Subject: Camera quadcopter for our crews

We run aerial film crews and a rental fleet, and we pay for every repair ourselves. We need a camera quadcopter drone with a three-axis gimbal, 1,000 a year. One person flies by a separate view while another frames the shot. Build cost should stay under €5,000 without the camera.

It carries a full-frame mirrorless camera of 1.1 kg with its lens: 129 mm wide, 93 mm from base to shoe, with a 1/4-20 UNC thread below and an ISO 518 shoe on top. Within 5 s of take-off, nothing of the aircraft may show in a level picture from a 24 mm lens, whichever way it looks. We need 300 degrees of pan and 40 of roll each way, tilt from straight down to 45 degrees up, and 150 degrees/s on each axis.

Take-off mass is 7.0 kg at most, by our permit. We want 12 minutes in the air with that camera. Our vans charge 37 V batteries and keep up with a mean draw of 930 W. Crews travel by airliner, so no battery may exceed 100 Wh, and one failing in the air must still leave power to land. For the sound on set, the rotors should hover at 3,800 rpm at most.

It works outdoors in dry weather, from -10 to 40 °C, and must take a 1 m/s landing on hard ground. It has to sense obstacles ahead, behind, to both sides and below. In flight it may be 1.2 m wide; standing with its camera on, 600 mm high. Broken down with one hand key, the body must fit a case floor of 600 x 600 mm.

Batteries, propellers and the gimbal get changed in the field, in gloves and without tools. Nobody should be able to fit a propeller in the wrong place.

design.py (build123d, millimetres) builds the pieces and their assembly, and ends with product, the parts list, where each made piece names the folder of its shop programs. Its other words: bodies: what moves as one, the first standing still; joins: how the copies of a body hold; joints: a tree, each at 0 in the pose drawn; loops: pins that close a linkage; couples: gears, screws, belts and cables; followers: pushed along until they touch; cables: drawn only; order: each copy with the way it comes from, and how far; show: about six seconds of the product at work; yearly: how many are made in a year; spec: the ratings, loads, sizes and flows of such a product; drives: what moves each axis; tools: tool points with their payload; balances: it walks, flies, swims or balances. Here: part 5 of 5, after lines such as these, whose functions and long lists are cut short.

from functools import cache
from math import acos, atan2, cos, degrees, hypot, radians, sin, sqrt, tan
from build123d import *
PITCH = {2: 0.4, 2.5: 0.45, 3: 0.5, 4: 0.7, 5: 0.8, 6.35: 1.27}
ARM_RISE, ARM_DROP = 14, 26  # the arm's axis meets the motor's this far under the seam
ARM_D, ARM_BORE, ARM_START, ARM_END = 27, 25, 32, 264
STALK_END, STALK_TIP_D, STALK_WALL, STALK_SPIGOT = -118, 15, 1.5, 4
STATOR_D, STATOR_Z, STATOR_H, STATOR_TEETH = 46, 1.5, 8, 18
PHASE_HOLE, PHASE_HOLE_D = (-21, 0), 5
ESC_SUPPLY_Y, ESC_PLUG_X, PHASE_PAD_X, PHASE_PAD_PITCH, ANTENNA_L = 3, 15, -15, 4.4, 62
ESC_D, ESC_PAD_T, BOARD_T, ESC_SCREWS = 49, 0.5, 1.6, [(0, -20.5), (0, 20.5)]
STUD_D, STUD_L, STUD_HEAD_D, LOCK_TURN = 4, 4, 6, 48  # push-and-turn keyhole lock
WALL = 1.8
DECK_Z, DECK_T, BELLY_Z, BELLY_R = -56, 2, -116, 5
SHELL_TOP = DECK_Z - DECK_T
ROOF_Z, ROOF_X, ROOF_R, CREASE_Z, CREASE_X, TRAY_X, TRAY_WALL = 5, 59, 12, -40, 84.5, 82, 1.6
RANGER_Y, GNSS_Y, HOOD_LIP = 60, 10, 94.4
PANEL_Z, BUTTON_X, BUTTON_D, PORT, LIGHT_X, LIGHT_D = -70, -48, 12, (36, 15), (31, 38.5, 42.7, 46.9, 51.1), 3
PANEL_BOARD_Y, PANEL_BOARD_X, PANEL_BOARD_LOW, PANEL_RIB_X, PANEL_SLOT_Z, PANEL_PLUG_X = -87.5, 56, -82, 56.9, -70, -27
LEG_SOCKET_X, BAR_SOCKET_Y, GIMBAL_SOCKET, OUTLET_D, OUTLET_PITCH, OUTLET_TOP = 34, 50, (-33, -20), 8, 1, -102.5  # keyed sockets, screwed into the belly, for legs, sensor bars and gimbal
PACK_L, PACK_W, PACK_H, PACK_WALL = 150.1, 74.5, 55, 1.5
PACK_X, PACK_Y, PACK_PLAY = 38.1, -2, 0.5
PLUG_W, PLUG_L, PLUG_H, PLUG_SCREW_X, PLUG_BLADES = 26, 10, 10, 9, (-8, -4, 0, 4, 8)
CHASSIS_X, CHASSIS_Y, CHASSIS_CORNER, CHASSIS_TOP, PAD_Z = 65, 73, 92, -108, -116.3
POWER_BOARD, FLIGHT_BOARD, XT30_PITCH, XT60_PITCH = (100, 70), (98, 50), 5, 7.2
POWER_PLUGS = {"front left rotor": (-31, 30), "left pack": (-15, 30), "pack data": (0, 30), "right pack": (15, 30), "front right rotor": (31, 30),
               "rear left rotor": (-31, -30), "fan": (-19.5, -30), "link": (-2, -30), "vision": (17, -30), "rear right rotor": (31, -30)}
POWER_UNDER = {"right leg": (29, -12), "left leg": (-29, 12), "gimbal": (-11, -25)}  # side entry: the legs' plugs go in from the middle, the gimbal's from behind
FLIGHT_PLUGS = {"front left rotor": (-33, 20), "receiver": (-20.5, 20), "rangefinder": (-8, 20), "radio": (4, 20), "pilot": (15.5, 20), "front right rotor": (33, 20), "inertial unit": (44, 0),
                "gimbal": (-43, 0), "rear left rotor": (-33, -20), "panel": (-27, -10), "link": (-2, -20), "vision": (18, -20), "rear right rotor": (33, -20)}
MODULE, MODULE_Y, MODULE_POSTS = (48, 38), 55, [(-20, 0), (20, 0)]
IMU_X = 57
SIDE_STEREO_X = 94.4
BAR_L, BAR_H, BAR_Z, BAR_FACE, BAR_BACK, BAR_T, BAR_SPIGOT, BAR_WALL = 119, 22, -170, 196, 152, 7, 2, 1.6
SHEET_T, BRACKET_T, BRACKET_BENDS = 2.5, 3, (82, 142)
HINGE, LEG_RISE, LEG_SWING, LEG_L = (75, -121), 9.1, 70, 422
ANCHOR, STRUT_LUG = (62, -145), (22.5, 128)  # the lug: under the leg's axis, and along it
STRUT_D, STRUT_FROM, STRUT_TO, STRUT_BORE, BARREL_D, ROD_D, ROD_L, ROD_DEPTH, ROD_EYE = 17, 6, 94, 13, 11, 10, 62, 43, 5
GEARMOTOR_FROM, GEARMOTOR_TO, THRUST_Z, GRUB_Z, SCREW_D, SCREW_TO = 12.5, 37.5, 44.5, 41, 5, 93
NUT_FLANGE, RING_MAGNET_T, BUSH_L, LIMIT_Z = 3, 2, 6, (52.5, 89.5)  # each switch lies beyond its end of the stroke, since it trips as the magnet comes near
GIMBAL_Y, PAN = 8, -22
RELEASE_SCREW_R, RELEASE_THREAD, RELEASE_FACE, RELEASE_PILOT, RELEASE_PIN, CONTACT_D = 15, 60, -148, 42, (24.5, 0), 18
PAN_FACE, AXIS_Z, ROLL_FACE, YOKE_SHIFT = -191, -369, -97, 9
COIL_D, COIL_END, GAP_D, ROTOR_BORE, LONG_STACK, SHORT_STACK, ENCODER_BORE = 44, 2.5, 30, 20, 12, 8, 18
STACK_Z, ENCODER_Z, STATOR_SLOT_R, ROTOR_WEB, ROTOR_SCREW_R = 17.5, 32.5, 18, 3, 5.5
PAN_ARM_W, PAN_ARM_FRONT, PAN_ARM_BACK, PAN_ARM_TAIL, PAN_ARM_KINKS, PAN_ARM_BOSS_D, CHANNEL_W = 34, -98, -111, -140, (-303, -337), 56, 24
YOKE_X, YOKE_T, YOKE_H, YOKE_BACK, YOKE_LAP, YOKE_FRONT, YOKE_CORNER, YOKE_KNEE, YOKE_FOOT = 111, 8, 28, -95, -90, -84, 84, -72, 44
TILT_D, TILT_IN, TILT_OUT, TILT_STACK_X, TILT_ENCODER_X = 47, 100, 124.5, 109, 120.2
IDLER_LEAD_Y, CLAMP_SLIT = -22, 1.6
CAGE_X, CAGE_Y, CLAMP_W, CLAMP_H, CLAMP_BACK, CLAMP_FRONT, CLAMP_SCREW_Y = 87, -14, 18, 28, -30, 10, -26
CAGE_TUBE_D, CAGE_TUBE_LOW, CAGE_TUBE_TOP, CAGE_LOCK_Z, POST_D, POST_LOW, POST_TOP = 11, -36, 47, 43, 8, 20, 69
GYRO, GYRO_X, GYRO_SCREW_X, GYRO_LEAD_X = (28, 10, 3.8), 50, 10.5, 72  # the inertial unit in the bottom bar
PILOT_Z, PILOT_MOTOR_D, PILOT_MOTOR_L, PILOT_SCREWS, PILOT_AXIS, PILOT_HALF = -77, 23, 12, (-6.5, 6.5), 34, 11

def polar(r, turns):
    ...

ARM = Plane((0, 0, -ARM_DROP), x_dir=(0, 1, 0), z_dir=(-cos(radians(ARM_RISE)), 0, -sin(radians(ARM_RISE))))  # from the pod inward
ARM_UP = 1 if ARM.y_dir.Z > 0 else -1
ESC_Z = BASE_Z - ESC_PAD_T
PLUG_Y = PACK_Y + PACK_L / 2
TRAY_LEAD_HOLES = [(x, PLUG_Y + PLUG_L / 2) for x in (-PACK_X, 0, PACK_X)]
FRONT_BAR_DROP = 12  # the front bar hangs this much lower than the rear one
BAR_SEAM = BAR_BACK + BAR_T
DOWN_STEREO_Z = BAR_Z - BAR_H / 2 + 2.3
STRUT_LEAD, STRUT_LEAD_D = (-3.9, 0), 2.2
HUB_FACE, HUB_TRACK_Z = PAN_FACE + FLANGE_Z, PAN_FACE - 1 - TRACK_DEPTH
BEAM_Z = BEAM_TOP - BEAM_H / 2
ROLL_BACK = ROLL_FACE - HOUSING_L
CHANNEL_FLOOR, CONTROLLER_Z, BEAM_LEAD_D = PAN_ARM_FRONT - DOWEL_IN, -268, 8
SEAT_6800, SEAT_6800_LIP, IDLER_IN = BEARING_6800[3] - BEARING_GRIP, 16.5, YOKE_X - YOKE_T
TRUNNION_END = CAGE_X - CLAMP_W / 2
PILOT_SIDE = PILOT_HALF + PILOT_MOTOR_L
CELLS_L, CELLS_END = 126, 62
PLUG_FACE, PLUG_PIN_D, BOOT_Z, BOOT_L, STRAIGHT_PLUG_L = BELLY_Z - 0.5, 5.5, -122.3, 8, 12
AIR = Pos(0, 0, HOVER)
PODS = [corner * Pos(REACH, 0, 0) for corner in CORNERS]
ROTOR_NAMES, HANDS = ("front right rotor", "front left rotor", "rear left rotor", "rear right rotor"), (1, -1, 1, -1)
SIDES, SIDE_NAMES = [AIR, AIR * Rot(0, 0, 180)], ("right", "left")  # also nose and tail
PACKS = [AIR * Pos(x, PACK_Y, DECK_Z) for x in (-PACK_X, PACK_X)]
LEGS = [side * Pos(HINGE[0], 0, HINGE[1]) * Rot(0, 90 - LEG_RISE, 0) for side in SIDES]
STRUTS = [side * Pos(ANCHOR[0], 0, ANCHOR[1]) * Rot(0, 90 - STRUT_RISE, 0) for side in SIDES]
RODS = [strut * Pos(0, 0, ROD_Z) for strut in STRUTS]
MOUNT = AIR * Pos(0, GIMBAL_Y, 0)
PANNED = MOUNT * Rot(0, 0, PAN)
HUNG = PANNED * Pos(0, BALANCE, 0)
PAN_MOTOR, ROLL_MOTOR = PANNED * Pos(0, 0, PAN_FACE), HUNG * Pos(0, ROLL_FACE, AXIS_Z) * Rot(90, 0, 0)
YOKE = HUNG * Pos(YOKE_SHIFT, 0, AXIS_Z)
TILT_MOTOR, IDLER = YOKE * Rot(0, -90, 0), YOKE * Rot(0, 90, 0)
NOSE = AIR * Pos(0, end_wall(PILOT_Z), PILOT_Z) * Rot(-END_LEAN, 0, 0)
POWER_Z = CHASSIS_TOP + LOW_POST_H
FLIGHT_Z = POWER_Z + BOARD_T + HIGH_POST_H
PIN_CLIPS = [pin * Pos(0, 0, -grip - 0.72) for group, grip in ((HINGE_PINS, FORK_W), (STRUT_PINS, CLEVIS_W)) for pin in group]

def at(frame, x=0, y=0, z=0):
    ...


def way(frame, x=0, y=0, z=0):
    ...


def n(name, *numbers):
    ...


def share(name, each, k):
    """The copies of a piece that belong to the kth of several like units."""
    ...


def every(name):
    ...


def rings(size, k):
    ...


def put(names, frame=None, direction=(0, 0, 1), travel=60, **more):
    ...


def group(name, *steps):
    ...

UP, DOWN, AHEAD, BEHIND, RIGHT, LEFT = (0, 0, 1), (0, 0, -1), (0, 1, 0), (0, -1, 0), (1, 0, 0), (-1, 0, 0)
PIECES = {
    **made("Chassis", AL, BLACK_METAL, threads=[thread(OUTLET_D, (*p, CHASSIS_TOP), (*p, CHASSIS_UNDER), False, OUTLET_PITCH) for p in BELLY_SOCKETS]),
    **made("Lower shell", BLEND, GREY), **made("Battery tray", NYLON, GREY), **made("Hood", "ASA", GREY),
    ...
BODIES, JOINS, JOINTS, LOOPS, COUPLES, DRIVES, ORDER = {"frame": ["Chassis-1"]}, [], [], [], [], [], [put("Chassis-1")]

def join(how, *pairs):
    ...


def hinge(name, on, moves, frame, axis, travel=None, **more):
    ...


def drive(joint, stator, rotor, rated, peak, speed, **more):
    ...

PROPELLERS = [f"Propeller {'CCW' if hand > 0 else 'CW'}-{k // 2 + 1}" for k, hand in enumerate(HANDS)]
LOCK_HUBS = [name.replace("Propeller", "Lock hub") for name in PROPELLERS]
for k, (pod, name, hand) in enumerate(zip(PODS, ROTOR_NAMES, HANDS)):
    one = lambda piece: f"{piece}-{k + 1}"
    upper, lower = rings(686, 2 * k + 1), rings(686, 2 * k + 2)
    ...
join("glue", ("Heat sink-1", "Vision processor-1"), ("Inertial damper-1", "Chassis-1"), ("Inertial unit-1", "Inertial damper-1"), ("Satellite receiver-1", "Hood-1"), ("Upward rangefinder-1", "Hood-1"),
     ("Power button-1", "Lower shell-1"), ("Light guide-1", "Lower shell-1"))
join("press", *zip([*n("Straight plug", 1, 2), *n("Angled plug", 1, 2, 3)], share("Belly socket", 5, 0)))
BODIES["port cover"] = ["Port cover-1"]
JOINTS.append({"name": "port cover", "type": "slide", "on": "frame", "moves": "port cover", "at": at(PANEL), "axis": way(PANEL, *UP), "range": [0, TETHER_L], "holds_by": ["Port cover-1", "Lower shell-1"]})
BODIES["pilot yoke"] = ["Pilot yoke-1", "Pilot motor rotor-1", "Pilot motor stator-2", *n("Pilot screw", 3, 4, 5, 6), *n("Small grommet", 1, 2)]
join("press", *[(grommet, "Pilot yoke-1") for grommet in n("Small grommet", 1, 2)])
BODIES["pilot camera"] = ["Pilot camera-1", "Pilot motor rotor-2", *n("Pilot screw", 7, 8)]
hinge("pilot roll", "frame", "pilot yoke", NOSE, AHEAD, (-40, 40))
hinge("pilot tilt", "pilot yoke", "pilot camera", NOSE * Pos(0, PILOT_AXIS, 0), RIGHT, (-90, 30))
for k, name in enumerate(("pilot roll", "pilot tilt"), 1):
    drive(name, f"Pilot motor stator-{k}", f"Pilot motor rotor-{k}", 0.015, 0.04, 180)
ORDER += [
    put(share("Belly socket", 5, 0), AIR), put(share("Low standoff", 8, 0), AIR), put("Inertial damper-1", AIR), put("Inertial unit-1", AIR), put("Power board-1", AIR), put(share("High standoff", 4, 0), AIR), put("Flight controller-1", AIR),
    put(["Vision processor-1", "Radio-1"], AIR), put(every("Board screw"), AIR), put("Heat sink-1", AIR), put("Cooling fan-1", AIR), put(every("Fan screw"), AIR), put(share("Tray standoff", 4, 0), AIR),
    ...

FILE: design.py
# Stereo bars, legs and struts
for k, (side, name, leg, strut) in enumerate(zip(SIDES, SIDE_NAMES, LEGS, STRUTS)):
    one = lambda piece: f"{piece}-{k + 1}"
    thrust, caps, hinge_pin, anchor_pin = rings(686, 9 + k), n("Skid cap", k + 1, k + 3), *share("Hinge pin", 2, k)
    clips = [*share("Pin clip", 2, k), f"Pin clip-{5 + k}"]
    BODIES[f"{name} leg"] = [*map(one, ("Leg knuckle", "Upper leg tube", "Leg ferrule", "Leg collar", "Lower leg tube", "Skid tee", "Skid tube", "Pinch screw", "Pinch nut", "Strut pin")), *share("Leg bush", 2, k), *caps, clips[2]]
    BODIES[f"{name} strut"] = [*map(one, ("Strut tube", "Strut cap", "Leg gearmotor", "Strut spacer", "Strut bush")), *share("Limit switch", 2, k), thrust[1]]
    BODIES[f"{name} rod"] = [*map(one, ("Strut rod", "Strut nut", "Strut magnet"))]
    BODIES[f"{name} screw"] = [*map(one, ("Lead screw", "Leg gearmotor shaft", "Coupling set screw", "Thrust clip")), thrust[0]]
    hinge(f"{name} leg", "frame", f"{name} leg", leg, AHEAD, (0, LEG_SWING), lifted=True)
    hinge(f"{name} strut", "frame", f"{name} strut", strut, AHEAD)
    JOINTS.append({"name": f"{name} rod", "type": "slide", "on": f"{name} strut", "moves": f"{name} rod", "at": at(RODS[k]), "axis": way(strut, *UP)})
    hinge(f"{name} screw", f"{name} strut", f"{name} screw", strut * Pos(0, 0, THRUST_Z), UP)
    LOOPS.append({"between": [f"{name} rod", f"{name} leg"], "at": at(leg, STRUT_LUG[0], 0, STRUT_LUG[1]), "axis": way(leg, *AHEAD)})
    COUPLES.append({"follows": f"{name} screw", "drive": f"{name} rod", "ratio": -360 / PITCH[SCREW_D], "between": [one("Lead screw"), one("Strut nut")]})
    drive(f"{name} leg", one("Leg gearmotor"), one("Leg gearmotor shaft"), 1.0, 2.5, 17, brake=True)  # it has no brake, but the screw locks itself
    join("glue", *[map(one, pair) for pair in (("Stereo cover", "Stereo bar"), ("Upper leg tube", "Leg knuckle"), ("Upper leg tube", "Leg collar"), ("Leg ferrule", "Upper leg tube"), ("Lower leg tube", "Skid tee"), ("Skid tube", "Skid tee"), ("Leg gearmotor", "Strut tube"))],
         *[(switch, one("Strut tube")) for switch in share("Limit switch", 2, k)])
    join("press", (one("Bar grommet"), one("Stereo bar")), *[(bush, one("Leg knuckle")) for bush in share("Leg bush", 2, k)], *[(cap, one("Skid tube")) for cap in caps])
    join("clamp", (one("Leg collar"), one("Lower leg tube")))
    ORDER += [
        group(f"bar {k + 1}", put(one("Stereo bar")), put(one("Bar grommet"), side, BEHIND, 10), put(("Downward rangefinder-1", "Stereo camera-5")[k], side, AHEAD), put(share("Down sensor screw", 2, k), side, AHEAD),
              group(f"bar cover {k + 1}", put(one("Stereo cover")), put(one("Stereo camera"), side, BEHIND), put(share("Stereo screw", 2, k), side, BEHIND)),
              put(f"@bar cover {k + 1}", side, AHEAD), put(("Front sensor bracket-1", "Rear sensor bracket-1")[k], side), put(share("Bar screw", 2, k), side)),
        put(f"@bar {k + 1}", side, DOWN), put(share("Bracket screw", 2, k), side, DOWN, 20), put(one("Angled plug"), side, DOWN, 15),
        put(one("Leg bracket"), side, DOWN), put(share("Leg bracket screw", 2, k), side, DOWN),
        group(f"{name} leg", put(one("Leg knuckle")), *[put(bush, leg, d, 20) for bush, d in zip(share("Leg bush", 2, k), (BEHIND, AHEAD))], put(one("Upper leg tube"), leg), put(one("Leg ferrule"), leg), put(one("Leg collar"), leg, UP, 90),
              group(f"{name} skid", put(one("Skid tee")), put(one("Skid tube"), leg, AHEAD, 240), put(caps[0], leg, BEHIND, 30), put(caps[1], leg, AHEAD, 30), put(one("Lower leg tube"), leg, DOWN)),
              put(f"@{name} skid", leg, UP, 70), put(one("Pinch screw"), leg, BEHIND, 30), put(one("Pinch nut"), leg, AHEAD, 20)),
        put(f"@{name} leg", leg, UP, 30), put(hinge_pin, leg, BEHIND, 35), put(clips[0], PIN_CLIPS[2 * k], LEFT, 8),
        group(f"{name} strut", put(one("Strut tube")),
              group(f"{name} leg drive", put([one("Leg gearmotor"), one("Leg gearmotor shaft")]), put(one("Lead screw"), strut, UP, 20), put(one("Coupling set screw"), strut, RIGHT, 10),
                    put(one("Strut spacer"), strut, UP, 70), put(thrust, strut, UP, 60), put(one("Thrust clip"), strut, LEFT, 12)),
              put(f"@{name} leg drive", strut, DOWN, 100), put(one("Strut cap"), strut, DOWN, 20),
              group(f"{name} rod", put(one("Strut nut")), put(one("Strut magnet"), strut, UP, 15), put(one("Strut rod"), strut, UP, 15)), put(f"@{name} rod", strut, UP, 30),
              put(one("Strut bush"), strut, UP, 70), put(share("Limit switch", 2, k), strut, LEFT, 10)),
        put(f"@{name} strut", strut, RIGHT, 40), put(anchor_pin, strut, BEHIND, 35), put(clips[1], PIN_CLIPS[2 * k + 1], LEFT, 8), put(one("Strut pin"), leg, BEHIND, 25), put(clips[2], PIN_CLIPS[4 + k], LEFT, 8),
        put(one("Straight plug"), side, DOWN, 15)]


# Damper mount and gimbal
def gimbal_motor(k, frame):
    """Steps that build the pan or the roll motor."""
    one = lambda piece: f"{piece}-{k + 1}"
    pair = rings(6802, 2 * k + 1), rings(6802, 2 * k + 2)
    join("press", *[(bearing[1], one("Gimbal housing")) for bearing in pair], (one("Shaft liner"), one("Gimbal shaft")))
    join("glue", *[map(one, two) for two in (("Gimbal stator", "Gimbal housing"), ("Encoder reader", "Gimbal housing"), ("Gimbal rotor", "Rotor hub"), ("Encoder ring", "Rotor hub"))])
    join("glue", *[(bearing[0], one("Gimbal shaft")) for bearing in pair])  # retaining compound, which sets under the spring's preload
    return [put(one("Gimbal housing")), put(pair[0], frame, DOWN), put(pair[1], frame), group(f"gimbal shaft {k + 1}", put(one("Gimbal shaft")), put(one("Preload spring"), frame)), put(f"@gimbal shaft {k + 1}", frame, DOWN),
            put(one("Rotor hub"), frame), put(share("Rotor screw", 3, k), frame), put([one("Gimbal stator"), one("Gimbal rotor")], frame), put([one("Encoder reader"), one("Encoder ring"), one("Shaft liner")], frame)]


case_parts = lambda k: [*[f"{piece}-{k + 1}" for piece in ("Gimbal housing", "Gimbal stator", "Encoder reader")], *share("Bearing 6802 outer ring", 2, k), *share("Housing screw", 4, k)]
shaft_parts = lambda k: [*[f"{piece}-{k + 1}" for piece in ("Gimbal shaft", "Rotor hub", "Gimbal rotor", "Encoder ring", "Shaft liner", "Preload spring")],
                         *share("Bearing 6802 inner ring", 2, k), *share("Rotor screw", 3, k), *share("Flange screw", 4, k)]
BODIES["pan arm"] = ["Pan arm-1", "Pan hub-1", "Pan beam-1", "Thumb screw-1", "Stop screw-1", "Pan arm cover-1", "Gimbal controller-1", "Beam grommet-1", *n("Frame dowel", 1, 2),
                     *every("Beam screw"), *every("Cover screw"), *every("Drain screw"), *shaft_parts(0), *case_parts(1)]
BODIES["yoke"] = ["Yoke bar-1", "Tilt motor arm-1", "Idler arm-1", "Tilt stator-1", "Tilt lid-1", "Encoder reader-3", "Stop pin-1", "Yoke grommet-1", "Idler grommet-1",
                  *n("Frame dowel", 3, 4, 5, 6), *n("Bearing 6800 outer ring", 1, 2), *every("Yoke screw"), *every("Inner yoke screw"), *shaft_parts(1)]
BODIES["cage"] = ["Bottom bar-1", "Top bar-1", "Camera plate-1", "Camera-1", "Camera screw-1", "Shoe adapter-1", "Tilt shaft-1", "Idler shaft-1", "Tilt rotor-1", "Encoder ring-3", "Stop pin-2", "Cage inertial unit-1", "Small grommet-3",
                  *[copy for piece in ("Cage clamp", "Cage tube", "Cage post", "Trunnion set screw", "Post set screw", "Plate nut", "Bearing 6800 inner ring") for copy in n(piece, 1, 2)],
                  *[copy for piece in ("Clamp screw", "Bottom bar screw", "Plate screw", "Gyro screw", "Top bar screw") for copy in every(piece)]]
hinge("pan", "frame", "pan arm", PAN_MOTOR, UP, (-345 - PAN, 345 - PAN))
BODIES["stop ball"] = ["Stop ball-1"]
hinge("pan stop", "pan arm", "stop ball", PAN_MOTOR, UP)  # the ball runs round the axis in its two tracks
FOLLOWERS = [{"joint": "pan stop", "between": ["Stop ball-1", "Gimbal housing-1"], "pushed": True}]
hinge("roll", "pan arm", "yoke", ROLL_MOTOR, DOWN, (-45, 45), lifted=True)
hinge("tilt", "yoke", "cage", YOKE, RIGHT, (-120, 120), lifted=True)
drive("pan", "Gimbal stator-1", "Gimbal rotor-1", 0.37, 1.0, 180)
drive("roll", "Gimbal stator-2", "Gimbal rotor-2", 0.37, 1.0, 180)
drive("tilt", "Tilt stator-1", "Tilt rotor-1", 0.25, 0.7, 180)
join("glue", ("Release contacts-1", "Release base-1"), ("Gimbal contacts-1", "Pan cap-1"), ("Gimbal controller-1", "Pan arm-1"), ("Tilt stator-1", "Tilt motor arm-1"), ("Encoder reader-3", "Tilt motor arm-1"),
     ("Tilt lid-1", "Tilt motor arm-1"), ("Tilt rotor-1", "Tilt shaft-1"), ("Encoder ring-3", "Tilt shaft-1"))
join("press", ("Release dowel-1", "Pan cap-1"), ("Bearing 6800 outer ring-1", "Tilt motor arm-1"), ("Bearing 6800 outer ring-2", "Idler arm-1"),
     ("Stop pin-1", "Yoke bar-1"), ("Stop pin-2", "Cage clamp-1"), ("Beam grommet-1", "Pan arm-1"), ("Yoke grommet-1", "Yoke bar-1"), ("Idler grommet-1", "Idler arm-1"), ("Small grommet-3", "Bottom bar-1"),
     *zip(share("Frame dowel", 6, 0), ["Pan beam-1"] * 2 + ["Tilt motor arm-1"] * 2 + ["Idler arm-1"] * 2))
join("clamp", *zip(n("Cage clamp", 1, 2), n("Cage tube", 1, 2)))
HANGERS = [*n("Damper hanger right", 1, 2), *n("Damper hanger left", 1, 2)]
ORDER += [
    group("damper mount", put("Damper plate-1"), group("release", put("Release base-1"), put("Release contacts-1", AIR, DOWN)), put("@release", AIR, DOWN), put(every("Release screw"), AIR), *[put([f"Ball plunger body-{k}", f"Ball plunger ball-{k}"], AIR) for k in (1, 2)],
          put(share("Damper", 4, 0), AIR, DOWN), put(share("Damper screw, thread lock", 4, 0), AIR), put(HANGERS[0::2], AIR, RIGHT), put(HANGERS[1::2], AIR, LEFT), put(share("Damper screw, thread lock", 4, 1), AIR, DOWN)),
    put("@damper mount", AIR, DOWN, 80), put(every("Hanger screw"), AIR, DOWN), put("Angled plug-3", AIR, DOWN, 15),
    group("gimbal", *gimbal_motor(0, MOUNT),
          group("pan cap", put("Pan cap-1"), put("Lock ring-1", MOUNT, DOWN), put(["Gimbal contacts-1", "Release dowel-1"], MOUNT)), put("@pan cap", MOUNT), put(share("Housing screw", 4, 0), MOUNT),
          group("pan hub", put("Pan hub-1"), put("Stop ball-1", PANNED, UP, 10)), put("@pan hub", PANNED, DOWN), put(share("Flange screw", 4, 0), PANNED, DOWN),
          group("pan arm", *gimbal_motor(1, ROLL_MOTOR), put("Yoke bar-1", YOKE, AHEAD), put([*share("Flange screw", 4, 1), "Stop pin-1", "Yoke grommet-1"], YOKE, AHEAD),
                group("tilt motor", put("Tilt motor arm-1"), put(rings(6800, 1), TILT_MOTOR), put("Tilt shaft-1", TILT_MOTOR), put(["Tilt stator-1", "Tilt rotor-1"], TILT_MOTOR),
                      put(["Encoder reader-3", "Encoder ring-3"], TILT_MOTOR), put("Tilt lid-1", TILT_MOTOR), put(n("Frame dowel", 3, 4), YOKE, BEHIND, 15)),
                group("idler", put("Idler arm-1"), put(rings(6800, 2), IDLER), put(["Idler shaft-1", "Idler grommet-1"], IDLER), put(n("Frame dowel", 5, 6), YOKE, BEHIND, 15)),
                put("@tilt motor", YOKE, AHEAD), put("@idler", YOKE, AHEAD), put([*every("Yoke screw"), *every("Inner yoke screw")], YOKE, BEHIND),
                put("Pan arm-1", PANNED, BEHIND), put(share("Housing screw", 4, 1), PANNED, BEHIND), put(every("Drain screw"), PANNED, DOWN, 15),
                group("pan beam", put("Pan beam-1"), put(n("Frame dowel", 1, 2), PANNED, BEHIND, 15)), put("@pan beam", PANNED, AHEAD), put(every("Beam screw"), PANNED, BEHIND),
                put(["Gimbal controller-1", "Beam grommet-1"], PANNED, BEHIND),
                group("left clamp", put("Cage clamp-1"), put(["Stop pin-2", "Clamp screw-1"], YOKE, LEFT, 20)), put("@left clamp", YOKE, RIGHT, 30),
                group("right clamp", put("Cage clamp-2"), put("Clamp screw-2", YOKE, RIGHT, 20)), put("@right clamp", YOKE, LEFT, 30), put(n("Trunnion set screw", 1, 2), YOKE, AHEAD), put(n("Cage tube", 1, 2), YOKE),
                group("bottom bar", put("Bottom bar-1"), put("Small grommet-3", YOKE, UP, 10), put("Cage inertial unit-1", YOKE, DOWN, 20), put(every("Gyro screw"), YOKE, DOWN, 20)),
                put("@bottom bar", YOKE, DOWN), put(every("Bottom bar screw"), YOKE, DOWN), put("Camera plate-1", YOKE), put(n("Plate nut", 1, 2), YOKE, UP, 10), put(every("Plate screw"), YOKE, DOWN),
                group("camera", put("Camera-1"), put("Shoe adapter-1", YOKE, BEHIND)), put("@camera", YOKE, AHEAD, 120), put("Camera screw-1", YOKE, DOWN),
                put(n("Cage post", 1, 2), YOKE), put(n("Post set screw", 1, 2), YOKE, AHEAD), put("Top bar-1", YOKE, AHEAD), put(every("Top bar screw"), YOKE, UP, 20)),
          put("@pan arm", PANNED, BEHIND, 80), put("Thumb screw-1", PANNED, RIGHT, 30), put("Stop screw-1", PANNED, LEFT, 30),
          put("Pan arm cover-1", PANNED, BEHIND), put(every("Cover screw"), PANNED, BEHIND)),  # the pan leads are drawn through the beam and plugged in first
    put("@gimbal", AIR, DOWN, 40)]

# Batteries and propellers
for k in (1, 2):
    join("glue", (f"Battery cells-{k}", f"Battery base-{k}"), (f"Battery socket-{k}", f"Battery base-{k}"))
    join("weld", (f"Battery cover-{k}", f"Battery base-{k}"))  # ultrasonic
    join("snap", (f"Battery base-{k}", "Battery tray-1"))
    ORDER += [group(f"battery {k}", put(f"Battery base-{k}"), put([f"Battery cells-{k}", f"Battery socket-{k}"], AIR), put(f"Battery cover-{k}", AIR)), put(f"@battery {k}", AIR, BEHIND, 180)]
for k, (pod, hand) in enumerate(zip(PODS, HANDS)):
    ORDER += [group(f"propeller {k + 1}", put(LOCK_HUBS[k]), put(PROPELLERS[k], pod, UP, 10), put(f"Hub cap-{k + 1}", pod, UP, 10), put(share("Root screw", 2, k), pod, UP, 20)),
              put(f"@propeller {k + 1}", pod, UP, 30, turn={"at": at(pod), "axis": list(UP), "angle": hand * LOCK_TURN})]

# Supply rails
#   37 V: two 10S packs, 25 A mean. Each pack's protection FETs are the main switch: the power button works them through the ON pole, and a long press cuts all drives.
#         Each pack comes by 14 AWG leads and an XT60 plug to a 40 A fuse, a shunt with its monitor and an ideal diode on the power board, so neither can charge the other or an empty bay's blades.
#         The flight controller reads both monitors, and each pack on its own I2C channel, and holds the peak to 30 A a pack. The rotors slow by their drag, and feed nothing back.
#   12 V: a step-down converter on the power board, 3 A: leg motors, vision processor, fan, radio, pilot motors. Each speed controller makes its own for gates and lamp.
#    5 V: a step-down converter on the power board, 1.5 A: flight controller (its own 3.3 V), panel, receiver, rangefinder; each leg's limit switches behind a 50 mA resettable fuse.
# Drives and sensors
#   4 rotor motors, 6 A mean and 16 A peak: the speed controller in each pod, by three phase leads; it limits current and heat by its own shunt and thermistor.
#         A 16 AWG pair from a 20 A fuse and a signal lead run through the arm.
#   2 leg gearmotors, 0.6 A stalled: bridges on the power board, limited to 0.45 A and shut off after 8 s; motor and limit switches go by one plug in the belly.
#   Pan, roll and tilt motors and encoders, 3.5 A together: the gimbal controller in the pan arm, fed from a 5 A fuse through the belly, the quick release and the hollow shafts.
#         It holds the camera still by the cage inertial unit, and has its commands and the aircraft's attitude from the flight controller by CAN.
#   2 pilot motors with their own drivers and encoders: the flight controller's pilot port. The pilot camera goes to the radio.
#   5 stereo cameras, the downward rangefinder and the camera's USB lead: the vision processor. Fan: its plug on the power board.
#   Inertial unit, satellite receiver, upward rangefinder, radio and panel: a plug each on the flight controller, whose pole count goes by its supply. 4 antennas: a coaxial lead each to the radio.
# The leg motor's lead is potted in the strut's cap, and the tilt motor's leads in their slot, with silicone that seals and grips them
CABLES = []
RED, SLEEVE, COAX, SLACK = "red rubber", "black rubber", "grey rubber", None


def lead(d, finish, *runs):
    """A cable along straight runs, each (body, frame, corner, corner, ...), bent at 3.5 diameters; round a SLACK corner it hangs free."""
    corners = [(body, (frame * Pos(*p)).position) for body, frame, *points in runs for p in points]
    legs = [b[1] - a[1] for a, b in zip(corners, corners[1:])]
    wants = [0, *[3.5 * d * tan(radians(a.get_angle(b)) / 2) for a, b in zip(legs, legs[1:])], 0]
    room = [min(1, 0.98 * leg.length / (a + b + 1e-9)) for leg, a, b in zip(legs, wants, wants[1:])]
    station = lambda body, p, leg: [body, [round(v, 2) for v in p], [round(v, 4) for v in leg.normalized()]]
    through = [station(*corners[0], legs[0])]
    for k, (body, p) in enumerate(corners[1:-1], 1):
        back = wants[k] * min(room[k - 1], room[k])
        if body and back > 0.2:
            through += [station(body, p - legs[k - 1].normalized() * back, legs[k - 1]), station(body, p + legs[k].normalized() * back, legs[k])]
        elif body:
            through.append(station(body, p, legs[k]))
    CABLES.append({"d": d, "finish": finish, "through": [*through, station(*corners[-1], legs[-1])]})


def fixed(*corners, frame=AIR):
    return ("frame", frame, *corners)


def riser(place, low, high, shift=0):
    """Two corners of a lead that stands in a plug."""
    return (place[0] + shift, place[1], low), (place[0] + shift, place[1], high)


POWER_TOP, FLIGHT_TOP, ESC_FACE, LOFT, CRAWL = POWER_Z + BOARD_T, FLIGHT_Z + BOARD_T, ESC_Z - BOARD_T, SHELL_TOP - 9, CHASSIS_TOP + 3
from_power = lambda name, high, shift=0: riser(POWER_PLUGS[name], POWER_TOP, high, shift)
from_flight = lambda name, high=LOFT: riser(FLIGHT_PLUGS[name], FLIGHT_TOP, high)
down_to = lambda x, y, high, low=POWER_TOP: riser((x, y), high, low)

for pod, name in zip(PODS, ROTOR_NAMES):
    sx, sy = (1 if v > 0 else -1 for v in tuple(pod.position)[:2])
    through_arm = lambda u, up: fixed((u, up * ARM_UP, ARM_END + 6), (u, up * ARM_UP, ARM_START), frame=pod * ARM.location)
    for side, finish in ((1, RED), (-1, SLEEVE)):
        y = side * ESC_SUPPLY_Y
        lead(2, finish, fixed(*from_power(name, POWER_TOP + 15, -sy * side * XT30_PITCH / 2)), through_arm(y, 0), fixed((0, y, -ARM_DROP), (0, y, ESC_FACE), frame=pod))
    lead(1.8, SLEEVE, fixed(*from_flight(name, FLIGHT_TOP + 9), (sx * 34, sy * 34, FLIGHT_TOP + 3)), through_arm(0, 4), fixed((ESC_PLUG_X, 0, -ARM_DROP), (ESC_PLUG_X, 0, ESC_FACE), frame=pod))
    start = riser((sx * 20, 44), POWER_TOP, POWER_TOP + 7) if sy > 0 else (*riser((sx * 22, 39), POWER_TOP, FLIGHT_Z - 3), (sx * 24, -30, FLIGHT_Z - 3))
    lead(1.2, COAX, fixed(*start), through_arm(0, -3), fixed((0, 0, -ARM_DROP - 3), (0, 0, STALK_END + STALK_WALL + ANTENNA_L), frame=pod))
    for k, (dx, y) in enumerate(polar(0.85, (-120, 0, 120)), -1):
        x = PHASE_HOLE[0] + dx
        lead(1.4, SLEEVE, fixed((PHASE_PAD_X, k * PHASE_PAD_PITCH, ESC_FACE - 0.7), (x, y, ESC_FACE - 2), (x, y, STATOR_Z - 2.5), frame=pod))

for x, name in ((-PACK_X, "left pack"), (PACK_X, "right pack")):
    under_plug = lambda shift: riser((x, PLUG_Y + PLUG_L / 2), DECK_Z, LOFT - 3, shift)
    for side, finish in ((1, RED), (-1, SLEEVE)):
        lead(2.8, finish, fixed(*under_plug(4 * side), *from_power(name, LOFT - 3, side * XT60_PITCH / 2)[::-1]))
    lead(1.2, COAX, fixed(*under_plug(0), *from_power("pack data", LOFT - 3, x / PACK_X)[::-1]))
for pack in PACKS:
    for x, d, finish in ((6, 2.8, RED), (0, 1.2, COAX), (-6, 2.8, SLEEVE)):
        lead(d, finish, fixed((x, CELLS_END, 7), (x, PACK_L / 2 - PLUG_L, 7), frame=pack))

roof_x, roof_y = TRAY_LEAD_HOLES[1]
lead(1.2, COAX, fixed(*from_power("link", LOFT - 3), *from_flight("link", LOFT - 3)[::-1]))  # a flat cable: d is its thickness
lead(1.8, SLEEVE, fixed(*from_flight("inertial unit", LOFT - 2), *down_to(IMU_X, 0, LOFT - 2, CHASSIS_TOP + 16)))
lead(1.6, SLEEVE, fixed(*from_flight("receiver"), *riser((roof_x - 2, roof_y), LOFT, -12), *riser((-2, GNSS_Y + 12), -12, ROOF_Z - WALL - 8)))
lead(1.4, SLEEVE, fixed(*from_flight("rangefinder"), *riser((roof_x + 2, roof_y), LOFT, -9), *riser((2, RANGER_Y), -9, ROOF_Z - WALL - 6)))
lead(1.8, SLEEVE, fixed(*from_flight("radio"), *down_to(2, MODULE_Y - 10, LOFT, POWER_TOP + 6)))
lead(1.6, SLEEVE, fixed(*from_flight("vision"), *down_to(18, 15 - MODULE_Y, LOFT)))
lead(1.8, RED, fixed(*from_power("vision", POWER_TOP + 12), *down_to(18, 10 - MODULE_Y, POWER_TOP + 12)))
lead(1.4, RED, fixed(*from_power("fan", FLIGHT_Z + 2), (-21, 9 - MODULE_Y, FLIGHT_Z + 2), (-15, 3 - MODULE_Y, FLIGHT_Z + 2)))
lead(1.6, COAX, fixed((6, 13 - MODULE_Y, POWER_Z), (6, 20 - MODULE_Y, CRAWL), (6, MODULE_Y - 20, CRAWL), (6, MODULE_Y - 13, POWER_Z)))
lead(2, SLEEVE, fixed(*from_flight("panel"), (PANEL_PLUG_X, -70, PANEL_Z), (PANEL_PLUG_X, PANEL_BOARD_Y + BOARD_T, PANEL_Z)))

for k, (side, name, strut) in enumerate(zip(SIDES, SIDE_NAMES, STRUTS)):
    sx, rim = 1 - 2 * k, OUTLET_D / 2
    service_loop = [(sx * 44, -24, LOFT + 1), (sx * 44, -66, LOFT + 1), (sx * 22, -66, LOFT + 1)]
    lead(1.5, COAX, fixed((sx * (SIDE_STEREO_X - 14), -10, PANEL_Z), (sx * 50, -11, PANEL_Z), *service_loop, *down_to(sx * 22, 5 - MODULE_Y, LOFT + 1)))
    over, (top, low), drop = DOWN_STEREO_Z + 15, BRACKET_BENDS, (FRONT_BAR_DROP, 0)[k]
    for x, start in ((1.2, [(BAR_FACE - 14.6, over), (BAR_SEAM, over), (BAR_BACK - 1, BAR_Z + 4)]), (-1.2, [(BAR_SEAM + BAR_SPIGOT, BAR_Z + 3), (BAR_BACK - 3, BAR_Z + 3)])):
        under_bracket = [*[(y, z - drop) for y, z in (*start, (low - 2, BAR_Z + 8))], (top - 1, BOOT_Z), (BAR_SOCKET_Y + BOOT_L, BOOT_Z)]
        lead(1.5, SLEEVE, fixed(*[(x, y, z) for y, z in under_bracket], frame=side))
    behind = [(0, -BAR_SOCKET_Y - rim, CRAWL), (0, -MODULE_Y - 13, CRAWL), (10, -MODULE_Y - 13, CRAWL), (18, -MODULE_Y - 13, POWER_Z)]
    lead(2, SLEEVE, fixed(*(behind if k else [(0, BAR_SOCKET_Y - rim, CRAWL), (0, 20 - MODULE_Y, CRAWL), (0, 13 - MODULE_Y, POWER_Z)])))
    plug_x, plug_y = POWER_UNDER["right leg"]
    lead(1.6, SLEEVE, fixed((LEG_SOCKET_X - rim, 0, CRAWL), (16, 0, CRAWL), (16, plug_y, CRAWL), (plug_x - 5, plug_y, CRAWL), (plug_x, plug_y, POWER_Z), frame=side))
    plug_end = PLUG_FACE - STRAIGHT_PLUG_L
    hanging = lambda y: (fixed((LEG_SOCKET_X, y, plug_end), (LEG_SOCKET_X, y, plug_end - 1), frame=side), (SLACK, side, (LEG_SOCKET_X, y, ANCHOR[1] + 2)))
    lead(1.8, SLEEVE, *hanging(0), (f"{name} strut", strut, (*STRUT_LEAD, -7), (*STRUT_LEAD, GEARMOTOR_FROM)))
    ridge = -STRUT_D / 2 - 0.8
    lead(1.2, SLEEVE, *hanging(-2), (f"{name} strut", strut, (ridge, -2, -8), (ridge, -2, 0), (ridge, -1.5, LIMIT_Z[0] - 3.5)))
    lead(1.2, SLEEVE, *hanging(2), (f"{name} strut", strut, (ridge, 2, -8), (ridge, 2, 0), (ridge + 0.5, 3.6, LIMIT_Z[0] - 8), (ridge + 0.5, 3.6, LIMIT_Z[0] + 8), (ridge, 1.5, LIMIT_Z[1] - 3.5)))

lead(1.2, SLEEVE, fixed(*from_flight("pilot"), (2, 66, LOFT)), fixed((0.8, -14, 0), (0.8, -3, 0), (1.4, 2, 0), frame=NOSE))
lead(1.1, SLEEVE, fixed((0, 2, -1.4), (0, 5, -1), frame=NOSE), ("pilot yoke", NOSE, (0, 11, -1), (0, 18.5, -1), (14, 18.5, -4), (20, PILOT_AXIS - 10.3, -5)))
lead(1.1, COAX, fixed(*riser((-0.9, MODULE_Y + 10), POWER_TOP + 6, PILOT_Z + 1)), fixed((-0.9, -8, 0.5), (-0.9, 2, 0.5), frame=NOSE),
     ("pilot yoke", NOSE, (-0.9, 11, 0.5), (-0.9, 18.5, 0.5), (16, 18.5, 10), (PILOT_SIDE + 8, 18.5, 10), (PILOT_SIDE + 8, PILOT_AXIS, 0), (PILOT_SIDE - 1, PILOT_AXIS, 0)),
     ("pilot camera", NOSE, (PILOT_HALF + 2, PILOT_AXIS, 0), (PILOT_HALF, PILOT_AXIS, 0)))

# Through the gimbal
CONTACTS_TOP, CONTACTS_LOW, READER_Z = RELEASE_FACE + 10, RELEASE_FACE - 3, PAN_FACE + ENCODER_Z + 2.5
(gimbal_x, gimbal_y), (plug_x, plug_y) = GIMBAL_SOCKET, POWER_UNDER["gimbal"]
lead(2, RED, fixed((gimbal_x + OUTLET_D / 2, gimbal_y, CRAWL), (plug_x - 13, gimbal_y - 4, CRAWL), (plug_x - 13, plug_y - 13, CRAWL), (plug_x, plug_y - 13, CRAWL), (plug_x, plug_y - 5, CRAWL), (plug_x, plug_y, POWER_Z)))
lead(1.2, COAX, fixed((gimbal_x, gimbal_y + OUTLET_D / 2, CRAWL), (gimbal_x, -9, CRAWL), (-55, -7, CRAWL), (-55, 0, LOFT - 2), *from_flight("gimbal", LOFT - 2)[::-1]))
lead(1.6, SLEEVE, fixed((gimbal_x, gimbal_y - OUTLET_D / 2, CRAWL), (gimbal_x, -32, CRAWL), (-24, 13 - MODULE_Y, CRAWL), (-17, 13 - MODULE_Y, POWER_Z)))
lead(3, SLEEVE, fixed((gimbal_x + BOOT_L, gimbal_y, BOOT_Z), (22, gimbal_y, BOOT_Z), (22, GIMBAL_Y, BOOT_Z), (0, GIMBAL_Y, BOOT_Z), (0, GIMBAL_Y, CONTACTS_TOP)))  # its loop leaves the dampers free
# The pan leads twist in the PTFE liner and along the beam, 140 in all; nothing grips them before the beam's grommet, and their bow lets the beam slide
for d, finish, x, v, start in ((2.2, RED, -1.3, 1.1, None), (1.8, SLEEVE, 1.3, 1.1, None), (1.5, SLEEVE, -1.2, -1.4, [(-17, 0, READER_Z - 3), (-17, 0, CONTACTS_LOW - 2.5)]), (1.2, COAX, 1.2, -1.4, [(15, 0, READER_Z), (8, 0, CONTACTS_LOW - 2.5)])):
    first = [*start, (x, -v, CONTACTS_LOW - 2.5)] if start else [(x, -v, CONTACTS_LOW)]
    lead(d, finish, fixed(*first, (x, -v, READER_Z - 6), frame=MOUNT),
         ("pan arm", PANNED, (x, -v, HUB_FACE - 12), (x, -v, BEAM_Z + v), (x, -14, BEAM_Z + v), (x + 7, -32, BEAM_Z + v), (x, -52, BEAM_Z + v)),
         ("pan arm", HUNG, (x, CHANNEL_FLOOR - 5.2, BEAM_Z + v), (x * (2 + v), CHANNEL_FLOOR - 5.2, CONTROLLER_Z + 30)))


def down_the_arm(x, *end):
    y = (PAN_ARM_TAIL + ROLL_BACK - 1.5) / 2
    return ("pan arm", HUNG, (x, CHANNEL_FLOOR - 3, CONTROLLER_Z - 30), (x, CHANNEL_FLOOR - 3, PAN_ARM_KINKS[0] - 2), (x, y + 0.5, PAN_ARM_KINKS[1] + 1.5), (x, y, PAN_ARM_KINKS[1] - 7), *[(u, y if v is None else v, AXIS_Z + z) for u, v, z in end])


def along_the_yoke(side, x, z, lane):
    """Out of the roll shaft, and round the yoke's corner into the channel of one arm."""
    face = YOKE_FRONT + 1.2
    return [(x - YOKE_SHIFT, YOKE_BACK + 2, z), (x - YOKE_SHIFT, face + 1.8, z), (side * 30, face, lane), (side * (YOKE_CORNER + 3), face, lane), (side * (IDLER_IN - 1.4), YOKE_KNEE + 1, lane),
            (side * (IDLER_IN - 1.4), YOKE_KNEE + 10, lane / 2), (side * (IDLER_IN + 2.5), YOKE_KNEE + 22, z)]


into_roll_shaft = lambda x, z: ((x, None, z), (x, ROLL_BACK + 6, z))
lead(1.5, SLEEVE, down_the_arm(-4.8, (-4.8, None, 14), (-17, None, 0), (-17, ROLL_FACE - STACK_Z - LONG_STACK - COIL_END, 0)))
lead(1.2, COAX, down_the_arm(4.8, (4.8, None, 14), (14, None, 0), (14, ROLL_FACE - ENCODER_Z - 2.5, 0)))
lead(1.5, SLEEVE, down_the_arm(-2.8, *into_roll_shaft(-1.5, 1.2)), ("yoke", YOKE, *along_the_yoke(-1, -1.5, 1.2, 9), (-TILT_STACK_X + 3, -30, 1.2), (-TILT_STACK_X + 2.9, -20, 1.2)))
lead(1.1, COAX, down_the_arm(-0.8, *into_roll_shaft(-0.8, -1.6)), ("yoke", YOKE, *along_the_yoke(-1, -0.8, -1.6, -9), (-TILT_IN - 2, -27, -1), (-TILT_IN - 2, -STATOR_SLOT_R, -0.6), (-TILT_ENCODER_X, -STATOR_SLOT_R, 0)))
round_the_idler = lambda z: ((IDLER_IN + 0.5, IDLER_LEAD_Y, z), (YOKE_X + 7, IDLER_LEAD_Y, z), (YOKE_X + 7, 0, z), (YOKE_X - 1, 0, z))
lead(1.6, SLEEVE, down_the_arm(2.8, *into_roll_shaft(1.5, 1.2)), ("yoke", YOKE, *along_the_yoke(1, 1.5, 1.2, 9), *round_the_idler(0.7)), ("cage", YOKE, (TRUNNION_END - 2, 0, 0.7), (64, 0, 0.7)))
lead(1.1, COAX, down_the_arm(0.8, *into_roll_shaft(0.8, -1.6)), ("yoke", YOKE, *along_the_yoke(1, 0.8, -1.6, -9), *round_the_idler(-0.9)),
     ("cage", YOKE, (TRUNNION_END, 0, -0.9), (GYRO_LEAD_X, 0, -0.9), (GYRO_LEAD_X, CAGE_Y, CAGE_TUBE_LOW + 12), (GYRO_LEAD_X, CAGE_Y, CAGE_TUBE_LOW - 5), (GYRO_X + GYRO[0] / 2, CAGE_Y, CAGE_TUBE_LOW - 5)))


spin_all = lambda turns: {name: 360 * turns for name in ROTOR_NAMES}
legs_at = lambda swing: {f"{name} leg": swing for name in SIDE_NAMES}
product = {
    "name": "Camera quadcopter drone with three-axis gimbal",
    "yearly": 1000,
    "pieces": PIECES, "bodies": BODIES, "joins": JOINS, "joints": JOINTS, "loops": LOOPS, "couples": COUPLES, "followers": FOLLOWERS, "drives": DRIVES, "cables": CABLES, "order": ORDER,
    "tools": [{"on": "Camera plate-1", "at": at(YOKE, -YOKE_SHIFT, 0, 0), "payload_kg": 1.1}],
    "balances": True,
    "show": [{"move": {**spin_all(3), **legs_at(LEG_SWING), "pan": -PAN}, "seconds": 1.5, "steady": True},
             {"move": {**spin_all(6), **legs_at(0), "pilot tilt": -60}, "seconds": 1.5, "steady": True},
             {"move": {**spin_all(9), "pan": 170, "tilt": -70, "roll": 20, "pilot roll": 25}, "seconds": 1.5, "steady": True},
             {"move": {**spin_all(11), "pan": -60, "tilt": 35, "roll": -25, "pilot roll": -25, "pilot tilt": 10}, "seconds": 1.2, "steady": True},
             {"move": {**spin_all(13), "pan": 0, "tilt": 0, "roll": 0, "pilot roll": 0, "pilot tilt": 0}, "seconds": 0.8, "steady": True}],
    "spec": {"grams": 3100 + 2 * 646 + 1400 + 1100, "volts": 37, "watts": 930, "run_hours": 0.2, "celsius": [-10, 40], "use": "outdoor", "rpm": 3800, "size": [1010.9, None, None]},
}
